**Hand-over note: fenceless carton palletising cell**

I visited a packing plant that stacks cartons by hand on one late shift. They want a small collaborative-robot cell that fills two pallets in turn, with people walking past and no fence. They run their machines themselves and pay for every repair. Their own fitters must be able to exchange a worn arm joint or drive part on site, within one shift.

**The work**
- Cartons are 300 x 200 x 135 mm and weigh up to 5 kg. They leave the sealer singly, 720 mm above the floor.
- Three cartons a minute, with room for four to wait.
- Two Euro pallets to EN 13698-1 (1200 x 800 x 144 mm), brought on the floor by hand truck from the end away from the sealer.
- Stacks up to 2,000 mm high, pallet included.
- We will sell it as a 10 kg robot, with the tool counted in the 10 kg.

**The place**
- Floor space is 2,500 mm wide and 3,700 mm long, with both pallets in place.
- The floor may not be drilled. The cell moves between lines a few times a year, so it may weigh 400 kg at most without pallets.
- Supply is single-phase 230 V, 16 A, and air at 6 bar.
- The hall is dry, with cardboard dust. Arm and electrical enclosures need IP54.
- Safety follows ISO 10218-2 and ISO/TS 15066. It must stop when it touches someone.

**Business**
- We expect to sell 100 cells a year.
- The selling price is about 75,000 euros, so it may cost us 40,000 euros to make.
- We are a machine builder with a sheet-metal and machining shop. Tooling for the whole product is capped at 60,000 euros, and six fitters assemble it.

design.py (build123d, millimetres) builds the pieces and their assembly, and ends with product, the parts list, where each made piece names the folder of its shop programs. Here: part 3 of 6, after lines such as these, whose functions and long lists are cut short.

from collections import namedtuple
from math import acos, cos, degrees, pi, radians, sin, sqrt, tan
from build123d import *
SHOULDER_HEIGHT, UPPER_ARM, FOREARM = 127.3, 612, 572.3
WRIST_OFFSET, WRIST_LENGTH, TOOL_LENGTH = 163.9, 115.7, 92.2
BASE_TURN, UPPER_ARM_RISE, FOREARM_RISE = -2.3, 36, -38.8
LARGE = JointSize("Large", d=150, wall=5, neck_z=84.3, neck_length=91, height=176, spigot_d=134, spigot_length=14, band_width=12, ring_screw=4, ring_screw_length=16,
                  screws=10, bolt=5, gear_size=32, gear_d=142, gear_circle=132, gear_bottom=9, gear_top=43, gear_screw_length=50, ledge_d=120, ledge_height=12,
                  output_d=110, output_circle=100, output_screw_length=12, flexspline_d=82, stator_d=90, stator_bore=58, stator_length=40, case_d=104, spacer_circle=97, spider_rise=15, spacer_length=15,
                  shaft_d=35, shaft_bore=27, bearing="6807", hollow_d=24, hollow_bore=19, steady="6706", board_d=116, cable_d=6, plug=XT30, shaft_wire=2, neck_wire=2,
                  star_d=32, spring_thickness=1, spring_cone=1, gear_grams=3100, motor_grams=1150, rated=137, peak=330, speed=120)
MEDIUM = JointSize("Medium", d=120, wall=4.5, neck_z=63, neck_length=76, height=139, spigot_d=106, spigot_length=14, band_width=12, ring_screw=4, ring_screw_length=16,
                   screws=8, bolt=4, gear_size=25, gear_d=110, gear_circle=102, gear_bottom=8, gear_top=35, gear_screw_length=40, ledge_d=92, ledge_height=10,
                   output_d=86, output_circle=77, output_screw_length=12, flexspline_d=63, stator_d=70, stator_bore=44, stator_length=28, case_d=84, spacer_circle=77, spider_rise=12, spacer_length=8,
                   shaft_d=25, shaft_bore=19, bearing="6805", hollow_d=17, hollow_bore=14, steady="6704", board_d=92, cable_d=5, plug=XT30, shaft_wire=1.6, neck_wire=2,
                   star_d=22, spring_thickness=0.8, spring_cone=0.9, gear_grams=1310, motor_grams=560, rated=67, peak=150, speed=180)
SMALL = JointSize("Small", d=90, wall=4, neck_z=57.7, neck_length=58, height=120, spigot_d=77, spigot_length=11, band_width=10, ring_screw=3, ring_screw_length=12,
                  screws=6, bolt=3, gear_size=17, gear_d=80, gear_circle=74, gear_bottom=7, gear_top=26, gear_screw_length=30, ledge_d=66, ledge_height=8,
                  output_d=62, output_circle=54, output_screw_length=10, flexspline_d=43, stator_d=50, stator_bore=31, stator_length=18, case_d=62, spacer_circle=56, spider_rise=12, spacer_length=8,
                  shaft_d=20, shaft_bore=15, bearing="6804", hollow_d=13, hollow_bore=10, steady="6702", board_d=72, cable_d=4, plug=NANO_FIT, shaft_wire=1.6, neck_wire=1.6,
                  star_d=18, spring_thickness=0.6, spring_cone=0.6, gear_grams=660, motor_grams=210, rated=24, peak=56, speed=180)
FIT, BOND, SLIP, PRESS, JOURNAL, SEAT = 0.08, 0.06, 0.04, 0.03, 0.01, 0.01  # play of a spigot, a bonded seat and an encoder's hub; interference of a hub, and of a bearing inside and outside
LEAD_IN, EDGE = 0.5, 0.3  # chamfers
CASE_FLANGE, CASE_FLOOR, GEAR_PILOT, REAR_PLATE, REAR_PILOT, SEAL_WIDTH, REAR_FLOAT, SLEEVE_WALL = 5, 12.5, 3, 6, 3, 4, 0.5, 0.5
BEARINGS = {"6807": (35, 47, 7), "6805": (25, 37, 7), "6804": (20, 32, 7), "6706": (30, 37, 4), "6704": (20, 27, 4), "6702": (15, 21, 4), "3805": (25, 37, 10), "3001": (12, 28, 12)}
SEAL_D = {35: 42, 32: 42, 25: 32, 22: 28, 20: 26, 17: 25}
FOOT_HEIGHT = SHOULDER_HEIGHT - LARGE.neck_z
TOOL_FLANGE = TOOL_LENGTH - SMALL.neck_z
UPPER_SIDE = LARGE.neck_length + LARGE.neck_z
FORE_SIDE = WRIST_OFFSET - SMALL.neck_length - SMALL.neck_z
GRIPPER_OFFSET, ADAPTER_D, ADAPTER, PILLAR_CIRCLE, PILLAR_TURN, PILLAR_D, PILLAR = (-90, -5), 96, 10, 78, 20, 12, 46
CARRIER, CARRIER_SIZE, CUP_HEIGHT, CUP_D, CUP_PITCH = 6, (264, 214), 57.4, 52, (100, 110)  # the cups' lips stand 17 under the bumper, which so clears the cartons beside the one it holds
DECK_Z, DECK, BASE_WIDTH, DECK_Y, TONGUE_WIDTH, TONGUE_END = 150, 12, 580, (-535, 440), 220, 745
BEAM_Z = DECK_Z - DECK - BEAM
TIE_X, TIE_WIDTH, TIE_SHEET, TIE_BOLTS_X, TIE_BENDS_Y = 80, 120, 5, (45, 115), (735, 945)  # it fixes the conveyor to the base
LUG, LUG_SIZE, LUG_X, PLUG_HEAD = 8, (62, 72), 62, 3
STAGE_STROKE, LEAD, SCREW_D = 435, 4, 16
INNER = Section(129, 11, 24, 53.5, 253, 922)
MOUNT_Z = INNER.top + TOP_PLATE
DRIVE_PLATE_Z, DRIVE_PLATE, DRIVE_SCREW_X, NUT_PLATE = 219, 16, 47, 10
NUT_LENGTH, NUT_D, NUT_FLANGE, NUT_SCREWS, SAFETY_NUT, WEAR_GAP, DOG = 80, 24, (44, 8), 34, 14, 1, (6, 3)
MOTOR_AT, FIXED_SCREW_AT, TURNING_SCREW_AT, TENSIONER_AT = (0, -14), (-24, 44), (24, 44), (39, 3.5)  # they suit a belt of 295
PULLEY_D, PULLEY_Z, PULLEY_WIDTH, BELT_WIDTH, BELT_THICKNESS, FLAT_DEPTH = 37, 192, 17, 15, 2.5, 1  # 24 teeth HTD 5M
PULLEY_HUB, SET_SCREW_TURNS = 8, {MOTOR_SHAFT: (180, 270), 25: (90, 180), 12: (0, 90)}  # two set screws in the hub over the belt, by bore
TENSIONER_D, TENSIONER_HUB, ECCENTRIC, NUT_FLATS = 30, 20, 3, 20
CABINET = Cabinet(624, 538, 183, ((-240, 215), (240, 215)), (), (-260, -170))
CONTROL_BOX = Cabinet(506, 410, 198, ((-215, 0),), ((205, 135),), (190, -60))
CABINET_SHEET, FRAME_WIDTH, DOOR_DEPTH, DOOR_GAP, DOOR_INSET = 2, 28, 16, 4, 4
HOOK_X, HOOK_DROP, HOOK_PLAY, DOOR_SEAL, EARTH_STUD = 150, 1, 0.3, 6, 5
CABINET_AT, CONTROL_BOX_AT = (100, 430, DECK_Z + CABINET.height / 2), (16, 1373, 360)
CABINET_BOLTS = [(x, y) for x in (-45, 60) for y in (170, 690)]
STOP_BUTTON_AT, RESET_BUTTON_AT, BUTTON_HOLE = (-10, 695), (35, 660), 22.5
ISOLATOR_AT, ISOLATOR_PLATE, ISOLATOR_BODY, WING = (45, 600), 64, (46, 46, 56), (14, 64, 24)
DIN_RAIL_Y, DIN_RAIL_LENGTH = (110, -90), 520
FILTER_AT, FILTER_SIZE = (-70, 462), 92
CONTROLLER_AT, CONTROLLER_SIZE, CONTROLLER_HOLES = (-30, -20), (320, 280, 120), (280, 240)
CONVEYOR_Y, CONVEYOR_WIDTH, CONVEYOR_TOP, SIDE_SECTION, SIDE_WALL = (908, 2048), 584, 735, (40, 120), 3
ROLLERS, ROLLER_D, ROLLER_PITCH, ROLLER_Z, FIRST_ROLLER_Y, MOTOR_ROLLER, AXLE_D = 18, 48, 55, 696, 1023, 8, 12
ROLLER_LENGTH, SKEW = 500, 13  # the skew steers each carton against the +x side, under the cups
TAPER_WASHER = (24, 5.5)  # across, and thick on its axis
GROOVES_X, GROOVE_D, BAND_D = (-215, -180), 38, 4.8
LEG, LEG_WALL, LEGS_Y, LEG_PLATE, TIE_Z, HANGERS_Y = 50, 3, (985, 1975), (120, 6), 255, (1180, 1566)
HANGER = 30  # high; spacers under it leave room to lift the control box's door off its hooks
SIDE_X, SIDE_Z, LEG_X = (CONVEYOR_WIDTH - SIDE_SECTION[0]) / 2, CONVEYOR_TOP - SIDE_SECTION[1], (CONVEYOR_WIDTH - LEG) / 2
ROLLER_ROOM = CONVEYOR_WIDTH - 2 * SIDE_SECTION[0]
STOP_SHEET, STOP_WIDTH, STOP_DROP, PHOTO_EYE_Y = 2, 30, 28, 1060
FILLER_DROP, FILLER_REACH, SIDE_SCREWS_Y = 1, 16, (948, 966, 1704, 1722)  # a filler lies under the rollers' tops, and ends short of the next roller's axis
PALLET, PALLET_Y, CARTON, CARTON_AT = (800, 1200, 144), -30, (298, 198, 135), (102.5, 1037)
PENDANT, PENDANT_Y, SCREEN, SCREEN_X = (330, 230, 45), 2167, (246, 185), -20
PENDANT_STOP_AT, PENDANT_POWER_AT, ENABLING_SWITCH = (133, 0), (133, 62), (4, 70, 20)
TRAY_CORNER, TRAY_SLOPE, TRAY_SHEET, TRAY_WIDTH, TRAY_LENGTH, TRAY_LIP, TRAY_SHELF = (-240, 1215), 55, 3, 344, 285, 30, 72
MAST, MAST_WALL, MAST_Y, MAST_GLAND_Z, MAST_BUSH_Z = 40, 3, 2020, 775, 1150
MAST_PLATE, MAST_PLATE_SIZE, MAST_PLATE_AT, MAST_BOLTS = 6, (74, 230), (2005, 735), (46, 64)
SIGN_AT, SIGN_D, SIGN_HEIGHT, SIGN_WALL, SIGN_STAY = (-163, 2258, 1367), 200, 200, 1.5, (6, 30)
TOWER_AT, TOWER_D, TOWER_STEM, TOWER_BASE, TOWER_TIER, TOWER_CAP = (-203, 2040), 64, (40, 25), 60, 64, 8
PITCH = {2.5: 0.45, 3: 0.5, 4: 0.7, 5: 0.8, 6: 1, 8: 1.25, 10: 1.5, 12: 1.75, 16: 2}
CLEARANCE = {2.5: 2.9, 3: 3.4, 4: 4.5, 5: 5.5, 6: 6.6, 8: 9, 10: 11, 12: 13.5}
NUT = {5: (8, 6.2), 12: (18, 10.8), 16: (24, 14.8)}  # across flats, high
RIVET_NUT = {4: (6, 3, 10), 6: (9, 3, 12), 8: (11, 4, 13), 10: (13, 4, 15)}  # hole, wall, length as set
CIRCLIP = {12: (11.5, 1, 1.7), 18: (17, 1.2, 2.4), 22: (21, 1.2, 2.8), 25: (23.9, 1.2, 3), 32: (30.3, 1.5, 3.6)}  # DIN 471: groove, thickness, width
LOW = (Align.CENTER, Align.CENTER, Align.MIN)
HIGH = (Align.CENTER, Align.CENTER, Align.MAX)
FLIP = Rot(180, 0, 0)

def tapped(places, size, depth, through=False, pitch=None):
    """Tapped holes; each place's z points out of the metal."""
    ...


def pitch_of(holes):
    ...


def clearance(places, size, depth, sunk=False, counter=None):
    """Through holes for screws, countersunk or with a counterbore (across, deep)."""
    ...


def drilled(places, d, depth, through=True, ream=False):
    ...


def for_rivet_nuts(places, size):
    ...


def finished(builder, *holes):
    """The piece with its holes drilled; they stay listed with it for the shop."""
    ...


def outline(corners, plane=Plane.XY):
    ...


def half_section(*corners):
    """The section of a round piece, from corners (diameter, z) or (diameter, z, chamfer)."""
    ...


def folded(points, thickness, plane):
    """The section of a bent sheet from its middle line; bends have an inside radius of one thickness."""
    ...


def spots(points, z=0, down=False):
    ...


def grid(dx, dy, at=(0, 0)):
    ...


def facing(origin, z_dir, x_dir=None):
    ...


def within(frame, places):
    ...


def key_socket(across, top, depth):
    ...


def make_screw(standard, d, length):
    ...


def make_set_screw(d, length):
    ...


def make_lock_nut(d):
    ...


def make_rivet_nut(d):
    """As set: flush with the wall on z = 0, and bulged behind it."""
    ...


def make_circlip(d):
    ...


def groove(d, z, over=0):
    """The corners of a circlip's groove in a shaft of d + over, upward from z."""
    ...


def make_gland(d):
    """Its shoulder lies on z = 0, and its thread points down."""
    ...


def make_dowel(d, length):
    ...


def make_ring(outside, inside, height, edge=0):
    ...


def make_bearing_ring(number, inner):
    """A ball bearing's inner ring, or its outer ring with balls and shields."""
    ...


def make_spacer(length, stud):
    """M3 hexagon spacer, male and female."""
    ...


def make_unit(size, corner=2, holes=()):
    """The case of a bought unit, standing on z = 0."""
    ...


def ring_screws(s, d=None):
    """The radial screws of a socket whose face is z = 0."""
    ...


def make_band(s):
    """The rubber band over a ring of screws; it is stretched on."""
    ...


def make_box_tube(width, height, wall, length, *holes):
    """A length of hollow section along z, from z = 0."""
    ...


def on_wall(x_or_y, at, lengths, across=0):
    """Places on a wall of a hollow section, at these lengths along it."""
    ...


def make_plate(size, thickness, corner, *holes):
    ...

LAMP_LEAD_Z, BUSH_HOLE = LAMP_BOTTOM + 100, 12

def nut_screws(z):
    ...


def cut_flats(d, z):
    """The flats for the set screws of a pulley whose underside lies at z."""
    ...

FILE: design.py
def within_belt(depth):
    """The area inside the belt's toothed face, grown by this depth."""
    pulley = PULLEY_D / 2 + depth
    wheels = [(MOTOR_AT, pulley), (TENSIONER_AT, depth - BELT_THICKNESS - TENSIONER_D / 2), (TURNING_SCREW_AT, pulley), (FIXED_SCREW_AT, pulley)]
    strands = []
    for (a, r), (b, next_r) in zip(wheels, wheels[1:] + wheels[:1]):
        a, b = Vector(a), Vector(b)
        out = (b - a).normalized().rotate(Axis.Z, -degrees(acos((r - next_r) / (b - a).length)))
        strands.append((a + out * r, b + out * next_r))
    with BuildSketch() as area:
        with BuildLine():
            for (a, b), (c, _) in zip(strands, strands[1:] + strands[:1]):
                Line(a, b)
                TangentArc(b, c, tangent=b - a)
        make_face()
    return area.sketch


def make_belt():
    with BuildPart() as belt:
        extrude(within_belt(BELT_THICKNESS), BELT_WIDTH, dir=(0, 0, 1))
        extrude(within_belt(0), BELT_WIDTH, dir=(0, 0, 1), mode=Mode.SUBTRACT)
    return belt.part


# The flanks of the lead screws and their nuts are left off
# At 1500 N and 24.7 m/min a nut's flanks bear 0.85 MPa: 21 MPa m/min, which greased bronze takes without pause. The lift moves once a layer, and the arm alone carries each carton.
# Under each nut a safety nut rides unloaded, and takes the load if the thread fails. The gap between them closes with wear: the nuts are changed when the lower one,
# which bears more and lies open in the hatch, has half of it left.
NUT_Z, NUT_CLIP_Z = PULLEY_Z - 4, DRIVE_PLATE_Z + BEARINGS["3805"][2]
NUT_TOP, STUD_END, COLLAR_TOP = NUT_Z + NUT_LENGTH, DECK_Z - DECK - NUT[12][1] - 3, NUT_Z - WEAR_GAP - SAFETY_NUT
SCREW_CLIP_Z = DRIVE_PLATE_Z + DRIVE_PLATE - BEARINGS["3001"][2] - CIRCLIP[12][1]
UPPER_SAFETY_Z, UPPER_NUT_TOP = INNER.bottom - WEAR_GAP - SAFETY_NUT, INNER.bottom + NUT_LENGTH


def make_fixed_screw():
    """Tr16x4 right hand, with a collar and a stud for the floor plate; a key holds the stud while its nut is tightened. Heights are from the floor."""
    with BuildPart() as screw:
        revolve(half_section((0, STUD_END), (12, STUD_END, 1), (12, DECK_Z), (22, DECK_Z), (22, COLLAR_TOP), (SCREW_D, COLLAR_TOP), (SCREW_D, NUT_TOP + STAGE_STROKE), (0, NUT_TOP + STAGE_STROKE)))
        key_socket(6, STUD_END + 6, 6)
        return finished(screw, tapped([Pos(0, 0, NUT_TOP + STAGE_STROKE)], 6, 14))


def make_turning_nut():
    """Its pulley lies under the collar, and its bearing stands on it."""
    seat, collar = 25 + JOURNAL, PULLEY_Z + PULLEY_WIDTH + PULLEY_HUB
    with BuildPart() as nut:
        revolve(half_section((SCREW_D + 0.1, NUT_Z), (25, NUT_Z, LEAD_IN), (25, collar), (28.5, collar), (28.5, DRIVE_PLATE_Z), (seat, DRIVE_PLATE_Z), *groove(25, NUT_CLIP_Z, JOURNAL),
                             (seat, NUT_CLIP_Z + 3.5), (NUT_D, NUT_CLIP_Z + 5), (NUT_D, NUT_TOP, LEAD_IN), (SCREW_D + 0.1, NUT_TOP)))
        cut_flats(25, PULLEY_Z)
        with Locations((0, 0, NUT_Z)):
            Box(30, *DOG, align=LOW, mode=Mode.SUBTRACT)
    return nut.part


def make_lower_safety_nut():
    """Its two dogs turn it with the nut above."""
    with BuildPart() as nut:
        Cylinder(NUT_D / 2, SAFETY_NUT + DOG[1], align=LOW)
        Hole((SCREW_D + 0.1) / 2)
        with Locations((0, 0, SAFETY_NUT)), GridLocations(0, NUT_D + DOG[0] - 0.2, 1, 2):
            Box(NUT_D, NUT_D, DOG[1], align=LOW, mode=Mode.SUBTRACT)
    return nut.part


def make_turning_screw():
    """Tr16x4 left hand, with a journal for its bearing and pulley: the belt turns it the same way as the lower nut, and both stages rise."""
    top, bearing = UPPER_NUT_TOP + STAGE_STROKE, DRIVE_PLATE_Z + DRIVE_PLATE
    with BuildPart() as screw:
        revolve(half_section((0, PULLEY_Z), (12 + JOURNAL, PULLEY_Z, LEAD_IN), *groove(12, SCREW_CLIP_Z - 0.1, JOURNAL), (12 + JOURNAL, bearing), (17, bearing), (17, bearing + 0.5), (NUT_FLATS, bearing + 0.5),
                             (NUT_FLATS, UPPER_SAFETY_Z), (SCREW_D, UPPER_SAFETY_Z), (SCREW_D, top), (0, top)))
        cut_flats(12, PULLEY_Z)
        return finished(screw, tapped([Pos(0, 0, top)], 6, 14))


def make_fixed_nut():
    """Its flange is screwed to the nut plate."""
    length, thickness = NUT_FLANGE
    with BuildPart() as nut:
        with BuildSketch():
            SlotOverall(length, NUT_D)
        extrude(amount=thickness)
        Cylinder(NUT_D / 2 - 0.5, NUT_LENGTH, align=LOW)
        Hole((SCREW_D + 0.1) / 2)
        return finished(nut, clearance(nut_screws(thickness), 5, thickness))


def make_upper_safety_nut():
    """The nut plate's hole holds its two flats."""
    with BuildPart() as nut:
        add(make_ring(22, SCREW_D + 0.1, SAFETY_NUT, LEAD_IN))
        with GridLocations(0, NUT_FLATS + 4, 1, 2):
            Box(22, 4, SAFETY_NUT, align=LOW, mode=Mode.SUBTRACT)
    return nut.part


# ================================================================ cabinets
def pan(width, height, depth):
    """A tray of one sheet on z = 0, with four bent walls."""
    # The seams at its corners are welded shut, but drawn open
    t = CABINET_SHEET
    with BuildPart() as tray:
        for across, along, plane in ((width, height, Plane.XZ), (height, width, Plane.YZ)):
            wall = (across - t) / 2
            extrude(folded([(-wall, depth), (-wall, t / 2), (wall, t / 2), (wall, depth)], t, plane), along / 2 - 2 * t, both=True)
            with BuildSketch(plane) as ears:
                with Locations((-wall, 3 * t), (wall, 3 * t)):
                    Rectangle(t, depth - 3 * t, align=(Align.CENTER, Align.MIN))
            extrude(amount=along / 2 - t - 0.2, both=True)
    return tray.part


def cabinet_frame(at):
    """Where a cabinet stands: its door faces -x."""
    return facing(at, (-1, 0, 0), (0, -1, 0))


def through_sheet(frame, places, d):
    """Cuts holes that are placed in the cell's own coordinates."""
    with Locations(*within(frame.inverse(), places)):
        Hole(d / 2, CABINET_SHEET + 0.5)


CABINET_TOP = DECK_Z + CABINET.height
CABINET_END = CABINET_AT[1] + CABINET.width / 2

# One gland for each cable: (thread, point on the outside, direction outward)
CABINET_GLANDS = {"lift": (16, (-17, 316, DECK_Z), (0, 0, -1)), "arm": (16, (17, 316, DECK_Z), (0, 0, -1)), "pads": (12, (15, 349, DECK_Z), (0, 0, -1)),
                  "lift data": (12, (-15, 349, DECK_Z), (0, 0, -1)), "left pallet": (12, (-14, 483, DECK_Z), (0, 0, -1)), "right pallet": (12, (14, 483, DECK_Z), (0, 0, -1)),
                  "post": (16, (16, 517, DECK_Z), (0, 0, -1)), "edge": (12, (-17, 517, DECK_Z), (0, 0, -1)),
                  "conduit": (25, (60, CABINET_END, 480), (0, 1, 0)), "controller": (16, (40, CABINET_END, 300), (0, 1, 0)), "mains": (16, (-30, CABINET_END, 300), (0, 1, 0)),
                  "roller": (12, (55, CABINET_END, 340), (0, 1, 0)), "eye": (12, (25, CABINET_END, 340), (0, 1, 0))}
BOX_END = CONTROL_BOX_AT[1] + CONTROL_BOX.width / 2
BOX_GLANDS = {"conduit": (25, (CONTROL_BOX_AT[0], 1215, 480), (1, 0, 0)), "controller": (16, (CONTROL_BOX_AT[0], 1200, 230), (1, 0, 0)),
              "tower": (25, (-145, BOX_END, 525), (0, 1, 0)), "pendant": (16, (-145, BOX_END, 220), (0, 1, 0))}
ISOLATOR = facing((ISOLATOR_AT[0], CABINET_END, ISOLATOR_AT[1]), (0, 1, 0), (1, 0, 0))
BOX_TOP = CONTROL_BOX_AT[2] + CONTROL_BOX.height / 2
BOX_BOLTS = [(x, y) for x in (-140, -30) for y in HANGERS_Y]
FILTERS = [facing((FILTER_AT[0], CONTROL_BOX_AT[1] + end * CONTROL_BOX.width / 2, FILTER_AT[1]), (0, end, 0), (1, 0, 0)) for end in (-1, 1)]
DIN_SCREWS = [(x, y) for x in (-240, 240) for y in DIN_RAIL_Y]
CONTROLLER_SCREWS = grid(*CONTROLLER_HOLES, CONTROLLER_AT)


def cut_ways(c, frame, glands):
    """The holes for an enclosure's glands and its earth stud."""
    for d, at, outward in glands.values():
        through_sheet(frame, [facing(at, outward)], d + 0.3)
    through_sheet(Pos(), spots([c.earth]), EARTH_STUD)


def make_cabinet():
    frame = cabinet_frame(CABINET_AT)
    with BuildPart() as cabinet:
        add(pan(*CABINET[:3]))
        through_sheet(frame, spots(CABINET_BOLTS, DECK_Z), CLEARANCE[8])
        through_sheet(frame, [*spots([STOP_BUTTON_AT, RESET_BUTTON_AT], CABINET_TOP), ISOLATOR], BUTTON_HOLE)
        cut_ways(CABINET, frame, CABINET_GLANDS)
        through_sheet(Pos(), spots(DIN_SCREWS), CLEARANCE[5])
    return cabinet.part


def make_control_box():
    frame = cabinet_frame(CONTROL_BOX_AT)
    with BuildPart() as box:
        add(pan(*CONTROL_BOX[:3]))
        through_sheet(frame, spots(BOX_BOLTS, BOX_TOP), CLEARANCE[6])
        cut_ways(CONTROL_BOX, frame, BOX_GLANDS)
        through_sheet(frame, FILTERS, FILTER_SIZE - 14)
        through_sheet(Pos(), spots(CONTROLLER_SCREWS), CLEARANCE[5])
    return box.part


def make_door_frame(c):
    with BuildPart() as frame:
        with BuildSketch():
            RectangleRounded(c.width, c.height, 2)
            with BuildSketch(mode=Mode.SUBTRACT):
                RectangleRounded(c.width - 2 * FRAME_WIDTH, c.height - 2 * FRAME_WIDTH, 8)
                for x, y in c.locks:  # ears for the locks' nuts
                    with Locations((x, y + 20) if y else (x - 20, y)):
                        RectangleRounded(*((32, 72) if y else (72, 32)), 8, mode=Mode.SUBTRACT)
                for x, y in c.top_hooks:  # and for the hook that holds the corner without a lock
                    with Locations((x + 14, y - 16)):
                        RectangleRounded(72, 32, 6, mode=Mode.SUBTRACT)
            with Locations(*c.locks):
                Circle(8.7 / 2, mode=Mode.SUBTRACT)
        extrude(amount=CABINET_SHEET)
    return frame.part


def make_door(c):
    """Its face is z = 0, its rim points to +z."""
    with BuildPart() as door:
        add(pan(c.width - 2 * DOOR_INSET, c.height - 2 * DOOR_INSET, DOOR_DEPTH))
        with Locations(*[(-x, y) for x, y in c.locks]):
            Hole(7.25, 5)
        with Locations((-c.earth[0], c.earth[1])):
            Hole(EARTH_STUD / 2, 5)
    return door.part


def make_door_seal(c):
    with BuildPart() as seal:
        with BuildSketch():
            RectangleRounded(c.width - 2, c.height - 2, 3)
            RectangleRounded(c.width - 26, c.height - 26, 3, mode=Mode.SUBTRACT)
        extrude(amount=DOOR_SEAL)
    return seal.part


def make_door_hook():
    """Welded inside a door, it drops behind the frame's lower edge or ear, so that the door still hangs when unlocked. Its z is the door's."""
    t, reach = CABINET_SHEET, DOOR_DEPTH + DOOR_GAP + 1.5 * CABINET_SHEET + HOOK_PLAY
    with BuildPart() as hook:
        extrude(folded([(24, 1.5 * t), (2.5 * t, 1.5 * t), (2.5 * t, reach), (-10, reach)], t, Plane.YZ), 15, both=True)
    return hook.part


def make_door_lock(wing):
    """A captive screw lock whose barrel seats on the frame, for a key or with a wing."""
    barrel = DOOR_DEPTH + DOOR_GAP
    with BuildPart() as lock:
        revolve(half_section((0, -barrel - 9), (6, -barrel - 9, 0.6), (6, -barrel), (14, -barrel), (14, 0), (26, 0), (26, 5, 2), (0, 5)))
        if wing:
            with BuildSketch(Plane.XY.offset(5)):
                SlotOverall(WING[1], WING[0], rotation=90)
            extrude(amount=WING[2])
        else:
            key_socket(6, 5, 4)
    return lock.part


def make_isolator():
    """The switch behind the wall, whose outside is z = 0; its threaded neck passes a 22 mm hole."""
    with BuildPart() as switch:
        with Locations((0, 0, -CABINET_SHEET)):
            Box(*ISOLATOR_BODY, align=HIGH)
            Cylinder(11, CABINET_SHEET + 8, align=LOW)
    return switch.part


def make_isolator_handle():
    """Its plate screws on the switch's neck; a padlock goes through the grip."""
    with BuildPart() as handle:
        add(make_unit((ISOLATOR_PLATE, ISOLATOR_PLATE, 10), 6))
        Cylinder(ISOLATOR_PLATE / 2 - 4, 16, align=LOW)
        Box(ISOLATOR_PLATE - 8, 14, 34, align=LOW)
        with Locations(Pos(18, 0, 25) * Rot(90, 0, 0)):
            Hole(4, 8)
        Cylinder(11, 10, align=LOW, mode=Mode.SUBTRACT)
    return handle.part


def make_filter(depth):
    """A louvred filter, snapped into a round hole; the deep one has a fan."""
    with BuildPart() as grille:
        Box(FILTER_SIZE, FILTER_SIZE, 10, align=LOW)
        fillet(grille.edges().filter_by(Axis.Z), 6)
        neck, catch = FILTER_SIZE - 14.4, -CABINET_SHEET - 0.05
        revolve(half_section((0, 0), (neck, 0), (neck, catch), (neck + 1.4, catch), (neck, catch - 4), (neck, -depth), (0, -depth)))
        with Locations((0, 0, 10)):
            with GridLocations(0, 10, 1, 7):
                Box(FILTER_SIZE - 18, 5, 8, mode=Mode.SUBTRACT)
    return grille.part


def make_din_rail():
    """EN 60715, 35 x 7.5, with two nuts."""
    half = [(13.5, 0), (13.5, 6.5), (17.5, 6.5), (17.5, 7.5), (12.5, 7.5), (12.5, 1)]
    with BuildPart() as rail:
        extrude(outline(half + [(-y, z) for y, z in half[::-1]], Plane.YZ), DIN_RAIL_LENGTH / 2, both=True)
        with Locations(*[(x, 0) for x, _ in DIN_SCREWS[::2]]):
            Cylinder(6, 6, align=LOW)
        return finished(rail, tapped([Pos(x, 0, 0) * FLIP for x, _ in DIN_SCREWS[::2]], 5, 6, through=True))


def make_rail_unit(width, height, depth):
    """A unit that clips on a 35 mm rail, whose back lies on z = 0."""
    with BuildPart() as unit:
        with Locations((0, 0, 4.5)):
            Box(width, height, depth, align=LOW)
        chamfer(unit.edges().filter_by(Axis.X).group_by(Axis.Z)[-1], 12)
        half = [(17.1, 4), (17.1, 6.5), (17.5, 6.5), (17.5, 7.5)]
        extrude(outline(half + [(-y, z) for y, z in half[::-1]], Plane.YZ), width, both=True, mode=Mode.SUBTRACT)
    return unit.part


# ================================================================ conveyor
ROLLERS_Y = [FIRST_ROLLER_Y + k * ROLLER_PITCH for k in range(ROLLERS)]
LEG_BOLTS_Y = [y + side * 45 for y in LEGS_Y for side in (-1, 1)]
STOP_BOLT_Y, ENTRY_BOLT_Y, ENTRY_BOLTS_Z = CONVEYOR_Y[0] + STOP_WIDTH / 2, CONVEYOR_Y[1] - 22, (SIDE_Z + 20, SIDE_Z + 42)
AXLE_ROOM = ROLLER_ROOM / 2 / cos(radians(SKEW))  # along a roller, from its middle to a side's wall
AXLE_WALL = SIDE_WALL / cos(radians(SKEW))
FILLER_Z = ROLLER_Z + ROLLER_D / 2 - FILLER_DROP - STOP_SHEET / 2 - CONVEYOR_TOP


def roller_place(y):
    """Its z runs along the roller toward the right side, its y up."""
    return Pos(0, y, ROLLER_Z) * Rot(0, 0, SKEW) * facing((0, 0, 0), (1, 0, 0), (0, 1, 0))


def entry_screws(side, x):
    return [facing((side * x, ENTRY_BOLT_Y, z), (-side, 0, 0)) for z in ENTRY_BOLTS_Z]


def mast_bolts(out):
    return [facing((-CONVEYOR_WIDTH / 2 - out, y, z), (-1, 0, 0)) for y, z in grid(*MAST_BOLTS, (MAST_PLATE_AT[0], SIDE_Z + SIDE_SECTION[1] / 2))]


def side_place(side):
    return facing((side * SIDE_X, CONVEYOR_Y[1], SIDE_Z + SIDE_SECTION[1] / 2), (0, -1, 0), (1, 0, 0))


def make_side_beam(side):
    """A conveyor side along z, from the far end; side is -1 or 1: the pendant's mast is on -1,"""
    width, height = SIDE_SECTION

    def along(ys):
        return [CONVEYOR_Y[1] - y for y in ys]

    def on_axles(ys, reach, turn):
        return within(side_place(side).inverse(), [roller_place(y) * Pos(0, 0, side * reach) * turn for y in ys])

    on_top, inward = [STOP_BOLT_Y] + (list(SIDE_SCREWS_Y) if side < 0 else []), within(side_place(side).inverse(), entry_screws(side, ROLLER_ROOM / 2))
    holes = [drilled(on_axles(ROLLERS_Y, AXLE_ROOM - 1.5, FLIP if side > 0 else Pos()), AXLE_D + 0.2, AXLE_WALL + 3),
             for_rivet_nuts(on_wall("y", -height / 2, along(LEG_BOLTS_Y + list(HANGERS_Y))) + on_wall("y", height / 2, along(on_top)) + inward, 6)]
    if side < 0:
        holes.append(for_rivet_nuts(within(side_place(side).inverse(), mast_bolts(0)), 6))
    else:
        holes += [drilled(on_axles([ROLLERS_Y[MOTOR_ROLLER]], AXLE_ROOM * CONVEYOR_WIDTH / ROLLER_ROOM + 3, Pos()), TAPER_WASHER[0] + 1, AXLE_WALL + 6),
                  for_rivet_nuts(on_wall("y", height / 2, along([PHOTO_EYE_Y - 10, PHOTO_EYE_Y + 10])), 4)]
    return make_box_tube(width, height, SIDE_WALL, CONVEYOR_Y[1] - CONVEYOR_Y[0], *holes)


def make_tube_plug(width, height, wall):
    # The ribs that grip the tube are drawn as a plain shank
    with BuildPart() as plug:
        with BuildSketch():
            RectangleRounded(width, height, 1.5 * wall)
        extrude(amount=PLUG_HEAD)
        with BuildSketch():
            RectangleRounded(width - 2 * wall + 0.04, height - 2 * wall + 0.04, wall)
        extrude(amount=-8)
    return plug.part


def make_conveyor_leg():
    return make_box_tube(LEG, LEG, LEG_WALL, SIDE_Z - LEG_PLATE[1] - BEAM_Z)


def make_leg_tie():
    return make_box_tube(LEG, LEG, LEG_WALL, 2 * LEG_X - LEG)


def make_front_tie():
    """The leg tie that the conveyor tie is screwed to."""
    return make_box_tube(LEG, LEG, LEG_WALL, 2 * LEG_X - LEG, for_rivet_nuts(on_wall("y", -LEG / 2, [LEG_X - LEG / 2 + x for x in TIE_BOLTS_X]), 6))


def make_leg_plate():
    return make_plate((LEG + 14, LEG_PLATE[0]), LEG_PLATE[1], 5, clearance(spots([(SIDE_X - LEG_X, y) for y in (-45, 45)], LEG_PLATE[1]), 6, LEG_PLATE[1]))


def make_hanger():
    """It crosses under the conveyor's sides and carries the control box."""
    ends = [CONVEYOR_WIDTH / 2 + side * SIDE_X for side in (-1, 1)]
    return make_box_tube(LEG, HANGER, LEG_WALL, CONVEYOR_WIDTH, clearance(on_wall("y", HANGER / 2, ends), 6, LEG_WALL), drilled(on_wall("y", -HANGER / 2, ends), 14, LEG_WALL),
                         for_rivet_nuts(on_wall("y", -HANGER / 2, [CONVEYOR_WIDTH / 2 + x for x, _ in BOX_BOLTS[::2]]), 6))


def make_roller():
    """A tube with bearings and two grooves for round bands, along z."""
    half, groove = ROLLER_LENGTH / 2, []
    for x in GROOVES_X:
        groove += [(ROLLER_D, x - 7), (GROOVE_D, x - 2.5), (GROOVE_D, x + 2.5), (ROLLER_D, x + 7)]
    with BuildPart() as roller:
        revolve(half_section((AXLE_D + 0.06, -half), (ROLLER_D, -half, 2), *groove, (ROLLER_D, half, 2), (AXLE_D + 0.06, half)))
    return roller.part


MOTOR_SHOULDER, MOTOR_NUT = AXLE_ROOM - TAPER_WASHER[1], AXLE_ROOM + AXLE_WALL + TAPER_WASHER[1]
MOTOR_AXLE_END = MOTOR_NUT + NUT[AXLE_D][1] + 3


def make_axle(motor):
    """A roller's axle with its two shoulders; the motor's has a threaded end."""
    # It is sprung, so that a roller lifts out alone, but drawn rigid
    inner, outer, end = ROLLER_LENGTH / 2 + 0.2, AXLE_ROOM - 2.2, AXLE_ROOM + 10
    shoulder, tip = (MOTOR_SHOULDER, MOTOR_AXLE_END) if motor else (outer, end)
    with BuildPart() as axle:
        revolve(half_section((0, -end), (AXLE_D, -end, 1), (AXLE_D, -outer), (18, -outer), (18, -inner), (AXLE_D, -inner), (AXLE_D, inner), (18, inner), (18, shoulder),
                             (AXLE_D, shoulder), (AXLE_D, tip, 1), (0, tip)))
    return axle.part


def make_taper_washer():
    """One on each face of the side's wall lets the nut clamp the motor roller's skewed axle. Its square face is z = 0."""
    d, thickness = TAPER_WASHER
    with BuildPart() as washer:
        add(make_ring(d, AXLE_D + 1, 2 * thickness))
        split(bisect_by=Plane(Pos(0, 0, thickness) * Rot(0, -SKEW, 0)), keep=Keep.BOTTOM)
    return washer.part


def make_drive_band():
    """From a groove of one roller, about z, to the same groove of the next."""
    r, across, aside = (GROOVE_D + BAND_D) / 2, ROLLER_PITCH * cos(radians(SKEW)), ROLLER_PITCH * sin(radians(SKEW))
    with BuildPart() as band:
        with BuildLine() as path:
            for y, (x, z), (next_x, next_z), way_x in ((r, (0, 0), (across, aside), 1), (-r, (across, aside), (0, 0), -1)):
                Spline((x, y, z), (next_x, y, next_z), tangents=[(way_x, 0, 0)] * 2)
                ThreePointArc((next_x, y, next_z), (next_x + way_x * r, 0, next_z), (next_x, -y, next_z))
        with BuildSketch(Plane((0, r, 0), z_dir=(1, 0, 0))):
            Circle(BAND_D / 2)
        sweep(path=path.wire())
    return band.part


def filler_edge(roller_y, x):
    """A point on a line along a roller."""
    return x, roller_y + x * tan(radians(SKEW))


def make_carton_stop():
    """A channel across the conveyor's end, whose lip runs on as a wedge that fills the gap to the first roller; its z = 0 lies on the sides."""
    t, half = STOP_SHEET, ROLLER_ROOM / 2 - 2
    edge = [filler_edge(FIRST_ROLLER_Y - FILLER_REACH - CONVEYOR_Y[0], x) for x in (-half - 1, half + 1)]
    far = edge[1][1] + 1
    with BuildPart() as stop:
        extrude(folded([(far, FILLER_Z), (STOP_WIDTH - t / 2, FILLER_Z), (STOP_WIDTH - t / 2, t / 2), (t / 2, t / 2), (t / 2, -STOP_DROP)], t, Plane.YZ), half, both=True)
        extrude(outline([*edge, (half + 1, far + 1), (-half - 1, far + 1)]), STOP_DROP, both=True, mode=Mode.SUBTRACT)
        with Locations((0, 3 * t)):
            Box(CONVEYOR_WIDTH - 6, STOP_WIDTH - 6 * t, t, align=(Align.CENTER, Align.MIN, Align.MIN))
        with Locations(*[(side * SIDE_X, STOP_BOLT_Y - CONVEYOR_Y[0]) for side in (-1, 1)]):
            Hole(CLEARANCE[6] / 2, 5)
    return stop.part


def make_entry_plate():
    """It fills the wedge behind the last roller, and is screwed between the sides by two tabs under it; y = 0 is the conveyor's far end, and z = 0 the sides' top."""
    t, wall, (low, high) = STOP_SHEET, (ROLLER_ROOM - STOP_SHEET) / 2, ENTRY_BOLTS_Z
    half, bolt_y, bottom = wall - 2 * t, ENTRY_BOLT_Y - CONVEYOR_Y[1], low - 9 - CONVEYOR_TOP
    edge = [filler_edge(ROLLERS_Y[-1] + FILLER_REACH - CONVEYOR_Y[1], x) for x in (-half - 1, half + 1)]
    far = edge[0][1] - 1
    with BuildPart() as plate:
        extrude(folded([(far, FILLER_Z), (-t / 2, FILLER_Z), (-t / 2, bottom)], t, Plane.YZ), half, both=True)
        extrude(outline([*edge, (half + 1, far - 1), (-half - 1, far - 1)]), STOP_DROP, both=True, mode=Mode.SUBTRACT)
        extrude(folded([(-wall, bolt_y - 10), (-wall, -t / 2), (wall, -t / 2), (wall, bolt_y - 10)], t, Plane.XY.offset(bottom)), high - low + 18, dir=(0, 0, 1))
        with Locations(*[facing((0, bolt_y, z - CONVEYOR_TOP), (1, 0, 0)) for z in ENTRY_BOLTS_Z]):
            Hole(CLEARANCE[6] / 2)
    return plate.part


def make_photo_eye():
    with BuildPart() as eye:
        Box(28, 32, 14, align=LOW)
        with Locations((-14, 0, 7)):
            Cylinder(5, 3, rotation=(0, 90, 0))
        return finished(eye, clearance(spots([(0, -10), (0, 10)], 14), 4, 14))


MAST_PLACE = Pos(-SIDE_X, MAST_Y, CONVEYOR_TOP)
MAST_PLATE_PLACE = facing((-CONVEYOR_WIDTH / 2, *MAST_PLATE_AT), (-1, 0, 0), (0, -1, 0))
MAST_GLAND, MAST_BUSH = on_wall("y", -MAST / 2, [MAST_GLAND_Z - CONVEYOR_TOP])[0], on_wall("x", MAST / 2, [MAST_BUSH_Z - CONVEYOR_TOP])[0]
TRAY = Pos(TRAY_CORNER[0], PENDANT_Y, TRAY_CORNER[1]) * Rot(0, -TRAY_SLOPE, 0) * Rot(0, 0, -90)  # in the middle of the sheet: x to the reader's right, y up the slope
PENDANT_PLACE = TRAY * Pos(0, (PENDANT[1] + TRAY_SHEET) / 2 - TRAY_LENGTH, TRAY_SHEET / 2)
TOWER = Pos(*TOWER_AT, TRAY_CORNER[1] + TRAY_SHEET / 2)
STAY_PLACE = Pos(*SIGN_AT) * Pos(SIGN_STAY[0] / 2 - sqrt((SIGN_D / 2 - SIGN_WALL) ** 2 - (SIGN_STAY[1] / 2) ** 2), 0, SIGN_HEIGHT / 2)  # its top, with two edges against the drum's inside


def make_mast():
    """It stands on the conveyor's side, and is mitred under the tray; the tower's lead runs in it."""
    with BuildPart() as mast:
        add(make_box_tube(MAST, MAST, MAST_WALL, TRAY_CORNER[1] - CONVEYOR_TOP))
        split(bisect_by=Plane(MAST_PLACE.inverse() * TRAY).offset(-TRAY_SHEET / 2), keep=Keep.BOTTOM)
        return finished(mast, tapped([MAST_GLAND], 25, MAST_WALL, through=True, pitch=1.5), drilled([MAST_BUSH], BUSH_HOLE, MAST_WALL))


def make_mast_plate():
    return make_plate(MAST_PLATE_SIZE, MAST_PLATE, 6, clearance(within(MAST_PLATE_PLACE.inverse(), mast_bolts(MAST_PLATE)), 6, MAST_PLATE))


def make_pendant_tray():
    """A slope with a lip for the pendant, bent over at the top as a shelf for the signal tower."""
    x, z = TRAY_CORNER
    lip = [(TRAY * Pos(0, -TRAY_LENGTH, up)).position for up in (0, TRAY_LIP)]
    with BuildPart() as tray:
        extrude(folded([(x + TRAY_SHELF, z), TRAY_CORNER, *[(p.X, p.Z) for p in lip]], TRAY_SHEET, Plane.XZ.offset(-PENDANT_Y)), TRAY_WIDTH / 2, both=True)
        with Locations(TOWER):
            Hole(BUTTON_HOLE / 2, TRAY_SHEET)
    return tray.part


def make_sign_stay():
    """A flat bar, mitred to stand on the tray's slope; its top is z = 0."""
    with BuildPart() as stay:
        Box(*SIGN_STAY, 2 * SIGN_HEIGHT, align=HIGH)
        split(bisect_by=Plane(STAY_PLACE.inverse() * TRAY).offset(TRAY_SHEET / 2), keep=Keep.TOP)
    return stay.part


def make_sign_drum():
    """It shows the warning label to all sides."""
    with BuildPart() as drum:
        Cylinder(SIGN_D / 2, SIGN_HEIGHT, align=LOW)
        Cylinder(SIGN_D / 2 - SIGN_WALL, SIGN_HEIGHT, align=LOW, mode=Mode.SUBTRACT)
    return drum.part


def make_pendant():
    """Its back lies on z = 0. The enabling switch lies in its left edge, under the hand that holds it."""
    width, _, depth = PENDANT
    with BuildPart() as pendant:
        add(make_unit(PENDANT, 20))
        fillet(pendant.edges().filter_by(Axis.Z, reverse=True), 6)
        with Locations((SCREEN_X, 0, depth)):
            Box(*SCREEN, 3, align=HIGH, mode=Mode.SUBTRACT)
        with Locations((*PENDANT_POWER_AT, depth)):
            Cylinder(9, 2, align=LOW)
        with Locations((-width / 2, 0, depth / 2)):
            Box(*ENABLING_SWITCH, align=(Align.MAX, Align.CENTER, Align.CENTER))
    return pendant.part


def make_pendant_stop():
    with BuildPart() as head:
        revolve(half_section((0, 0), (24, 0), (24, 8), (38, 10), (38, 18, 3), (0, 20)))
    return head.part


def make_tower_base():
    """Its M22 neck passes the shelf, whose top is z = 0."""
    stem_d, stem = TOWER_STEM
    with BuildPart() as base:
        revolve(half_section((0, -14), (22, -14, LEAD_IN), (22, 0), (stem_d, 0), (stem_d, stem), (TOWER_D, stem, 4), (TOWER_D, stem + TOWER_BASE, 1), (0, stem + TOWER_BASE)))
    return base.part


def make_tower_tier(height):
    with BuildPart() as tier:
        revolve(half_section((0, 0), (TOWER_D, 0, 1), (TOWER_D, height, 1), (0, height)))
    return tier.part


def make_pallet():
    """EN 13698-1."""
    width, length, height = PALLET
    rows = [(-350, 100), (0, 145), (350, 100)]
    with BuildPart() as pallet:
        for x, board in rows:
            with Locations((x, 0, 0)):
                Box(board, length, 22, align=LOW)
                with GridLocations(0, length - 145, 1, 2), Locations((0, 0, 22)):
                    Box(board, 145, 78, align=LOW)
                with Locations((0, 0, 22)):
                    Box(board, 145, 78, align=LOW)
        with Locations((0, 0, 100)), GridLocations(0, (length - 145) / 2, 1, 3):
            Box(width, 145, 22, align=LOW)
        for x, board in [(-327.5, 145), (-164, 100), (0, 145), (164, 100), (327.5, 145)]:
            with Locations((x, 0, height)):
                Box(board, length, 22, align=HIGH)
    return pallet.part


def make_carton():
    with BuildPart() as carton:
        Box(*CARTON, align=LOW)
        chamfer(carton.edges(), 2)
        with Locations((0, 0, CARTON[2])):  # where the flaps meet
            Box(CARTON[0], 2, 2, mode=Mode.SUBTRACT)
    return carton.part


# ================================================================ where the axes lie
UP, DOWN = (0, 0, 1), (0, 0, -1)
MOUNT = Pos(0, 0, MOUNT_Z)
UPPER = MOUNT * Pos(0, 0, SHOULDER_HEIGHT) * Rot(0, 0, BASE_TURN) * Rot(UPPER_ARM_RISE, 0, 0)  # x along the shoulder axis, y along the link
FORE = UPPER * Pos(0, UPPER_ARM, 0) * Rot(FOREARM_RISE - UPPER_ARM_RISE, 0, 0)
WRIST = FORE * Pos(WRIST_OFFSET, FOREARM, 0) * Rot(-FOREARM_RISE, 0, 0)
J1 = MOUNT * Pos(0, 0, FOOT_HEIGHT) * Rot(0, 0, BASE_TURN)
J2 = UPPER * facing((LARGE.neck_length, 0, 0), (1, 0, 0), (0, 1, 0))
J3 = UPPER * facing((UPPER_SIDE - MEDIUM.neck_z, UPPER_ARM, 0), (1, 0, 0), (0, -1, 0))
ELBOW = FORE * facing((UPPER_SIDE - MEDIUM.neck_z, 0, 0), (-1, 0, 0), (0, 1, 0))
J4 = FORE * facing((FORE_SIDE + SMALL.neck_z, FOREARM, 0), (-1, 0, 0), (0, -1, 0))
J5 = WRIST * facing((0, SMALL.neck_z, 0), (0, -1, 0), (-1, 0, 0))
J6 = WRIST * facing((0, WRIST_LENGTH, -SMALL.neck_z), UP, (0, -1, 0))
TOOL_SOCKET_FRAME = Pos(J6.position)
TOOL = TOOL_SOCKET_FRAME * Pos(0, 0, -TOOL_FLANGE)
GRIPPER = TOOL * Pos(*GRIPPER_OFFSET, -ADAPTER - PILLAR - CARRIER)

# ================================================================ the parts list, and the order of assembly
PIECES, SHAPES, PLACES, BODIES, JOINS, JOINTS, COUPLES, DRIVES, CABLES = {}, {}, {}, {"frame": []}, [], [], [], [], []
STEEL, SHEET, ALUMINIUM, CASTING, NYLON, COVER = "mild steel S235", "steel DC01", "aluminium 6061-T6", "aluminium A356", "PA12", "PC-ABS"
DARK, PALE, GREY, BLUE, BRIGHT = "#454d52 paint", "#c4c6c2 paint", "#77797c paint", "#8fbbdc plastic", "aluminium"


def made(name, material, finish, maker, *sizes, **words):
    if name not in PIECES:
        PIECES[name], SHAPES[name] = {"folder": name.lower().replace(" ", "_"), "material": material, "finish": finish, **words}, maker(*sizes)
    return name


def bought(name, sold_as, finish, grams, maker, *sizes, threads=(), **words):
    """threads: (male, d, pitch, z from, z to) on the piece's axis; its tapped holes are listed by themselves."""
    if name not in PIECES:
        SHAPES[name] = maker(*sizes)
        listed = [{"male": male, "d": d, "pitch": pitch, "from": [0, 0, a], "to": [0, 0, b]} for male, d, pitch, a, b in threads]
        listed += [{"male": False, "d": h.tap, "pitch": pitch_of(h), "from": point(p), "to": point(p, 0, 0, -h.tap_depth)} for h in getattr(SHAPES[name], "holes", ()) if h.tap for p in h.places]
        PIECES[name] = {"bought": sold_as, **{k: v for k, v in (("finish", finish), ("grams", grams), ("threads", listed)) if v}, **words}
    return name


def point(frame, x=0, y=0, z=0):
    return [round(v, 3) for v in (frame * Pos(x, y, z)).position]


def way(frame, x=0, y=0, z=1):
    return [round(v, 6) for v in (frame * Pos(x, y, z)).position - frame.position]


def copies(name, body, places):
    names = []
    for place in [places] if isinstance(places, Location) else places:
        PLACES.setdefault(name, []).append(place)
        names.append(f"{name}-{len(PLACES[name])}")
    BODIES.setdefault(body, []).extend(names)
    return names


def step(steps, names, side=None, travel=60, then=None, **how):
    """then: a second move, after the first has freed the piece."""
    if then:
        how["path"] = [[round(v * travel, 3) for v in side], list(then)]
    elif side:
        how.update({"from": list(side), "travel": travel})
    steps.append({"put": names, **how})


def put(steps, name, body, places, side=None, travel=60, join=None, **how):
    """Places copies of a piece and adds their step; join is (kind, copy, ...)."""
    names = copies(name, body, places)
    step(steps, names, side, travel, **how)
    if join:
        JOINS.extend([copy, other, join[0]] for copy in names for other in join[1:])
    return names[0] if isinstance(places, Location) else names


def put_each(steps, name, body, places, travel, join=None, **how):
    """Pieces that go in along their own z, in one step for each direction."""
    sides = {}
    for place in places:
        sides.setdefault(tuple(round(v, 4) + 0 for v in way(place)), []).append(place)
    return [copy for same in sides.values() for copy in put(steps, name, body, same, way(same[0]), travel, join, **how)]


def screws(steps, body, standard, d, length, places, travel=None, **how):
    kind = {"ISO4762": "Cap screw", "ISO10642": "Countersunk screw", "ISO7380": "Button screw"}[standard]
    return put_each(steps, bought(f"{kind} M{d}x{length}", f"{standard} M{d}x{length}", None, None, make_screw, standard, d, length), body, places, travel or length + 2, **how)


def group(steps, name, inner, side=None, travel=100, **how):
    steps.append({"group": name, "steps": inner})
    step(steps, ["@" + name], side, travel, **how)


def bearing(steps, number, inner_body, outer_body, place, side, travel):
    (bore, outside, width), thin = BEARINGS[number], number.startswith("67")
    sold_as = f"sealed double-row angular contact ball bearing {number}, {bore}x{outside}x{width}" if number[0] == "3" else f"thin ball bearing {number} ZZ, {bore}x{outside}x{width}" if thin else f"BEARING {number}"
    rings = [copies(bought(f"Bearing {number} {ring} ring", sold_as, "steel", round(outside * share / (3 if thin else 1)), make_bearing_ring, number, ring == "inner"), body, place)[0]
             for ring, body, share in (("inner", inner_body, 0.2), ("outer", outer_body, 0.4))]
    step(steps, rings, side, travel)
    return rings


def circlip(steps, d, body, place, host, side, travel):
    clip = bought(f"Circlip {d}", f"circlip DIN 471 {d}x{CIRCLIP[d][1]:g}", "blackened steel", None, make_circlip, d, material="spring steel", flexible=True)
    put(steps, clip, body, place, side, travel, ("snap", host))


def set_screws(steps, body, d, length, places):
    put_each(steps, bought(f"Set screw M{d}x{length}", f"ISO4026 M{d}x{length}", None, None, make_set_screw, d, length), body, places, length + 8)


def dowel(d, length):
    return bought(f"Dowel {d}x{length}", f"ISO2338 {d}x{length}", None, None, make_dowel, d, length)


def spacer(name, length, stud):
    return bought(name, f"hexagon spacer M3x{length} male-female", "steel", length / 5, make_spacer, length, stud, threads=[(True, 3, 0.5, 0, -stud)])


def shaft_seal(name, d):
    return bought(name, f"shaft seal {d}x{SEAL_D[d]}x{SEAL_WIDTH}", "black rubber", 3, make_ring, SEAL_D[d] + 0.1, d - 0.1, SEAL_WIDTH, material="rubber NBR")


def lock_nut(d, pitch):
    return bought(f"Lock nut M{d}x{pitch:g}", f"lock nut M{d}x{pitch:g}", "steel", round(d / 3), make_lock_nut, d, threads=[(False, d, pitch, 0, 4)])


def gland(d):
    sold_as = f"GLAND M{d}" if d < 20 else f"conduit fitting M{d}x1.5 for a conduit of 20"
    return bought(f"Gland M{d}", sold_as, "black plastic", None if d < 20 else 18, make_gland, d, threads=[(True, d, 1.5, 0, -8)] * (d > 20))


def rivet_nuts(steps, copy, d):
    """Fills the holes that a hollow section has for rivet nuts of this size."""
    name, number = copy.rsplit("-", 1)
    hole, _, length = RIVET_NUT[d]
    places = [PLACES[name][int(number) - 1] * place for h in SHAPES[name].holes if h.d == hole for place in h.places]
    nut = bought(f"Rivet nut M{d}", f"rivet nut M{d} with a flush head", "zinc steel", round(0.08 * d * d, 1), make_rivet_nut, d, threads=[(False, d, PITCH[d], -5, -length)], set=True)
    put_each(steps, nut, "frame", places, length + 2, ("crimp", copy))


def hinge(name, on, moves, frame, limits=None, **words):
    JOINTS.append({"name": name, "type": "hinge", "on": on, "moves": moves, "at": point(frame), "axis": way(frame), **({"range": limits} if limits else {}), **words})


def cable(d, finish, *stations):
    """A station is (body, frame, point, direction), the last two in that frame."""
    CABLES.append({"d": d, "finish": finish, "through": [[body, point(frame, *at), way(frame, *Vector(to).normalized())] for body, frame, at, to in stations]})


def close_socket(steps, s, body, face, host):
    """The ring of screws that holds a spigot in its socket, and the band over it."""
    screws(steps, body, "ISO10642", s.ring_screw, s.ring_screw_length, within(face, ring_screws(s)))
    put(steps, made(f"{s.name} band", "rubber EPDM", "black rubber", make_band, s), body, face * Pos(0, 0, -s.band_width), join=("press", host), in_place="opened")  # it grips by its stretch


def slack(body, frame, at, r, bottom, top, start=0):
    """A turn of spare lead that rises about a point, so that the board can be plugged before it goes down on its spacers."""
    angles = [radians(start + 90 * k) for k in range(5)]
    return [(body, frame, (at[0] + r * cos(a), at[1] + r * sin(a), bottom + (top - bottom) * k / 4), (-sin(a), cos(a), (top - bottom) / (2 * pi * r))) for k, a in enumerate(angles)]
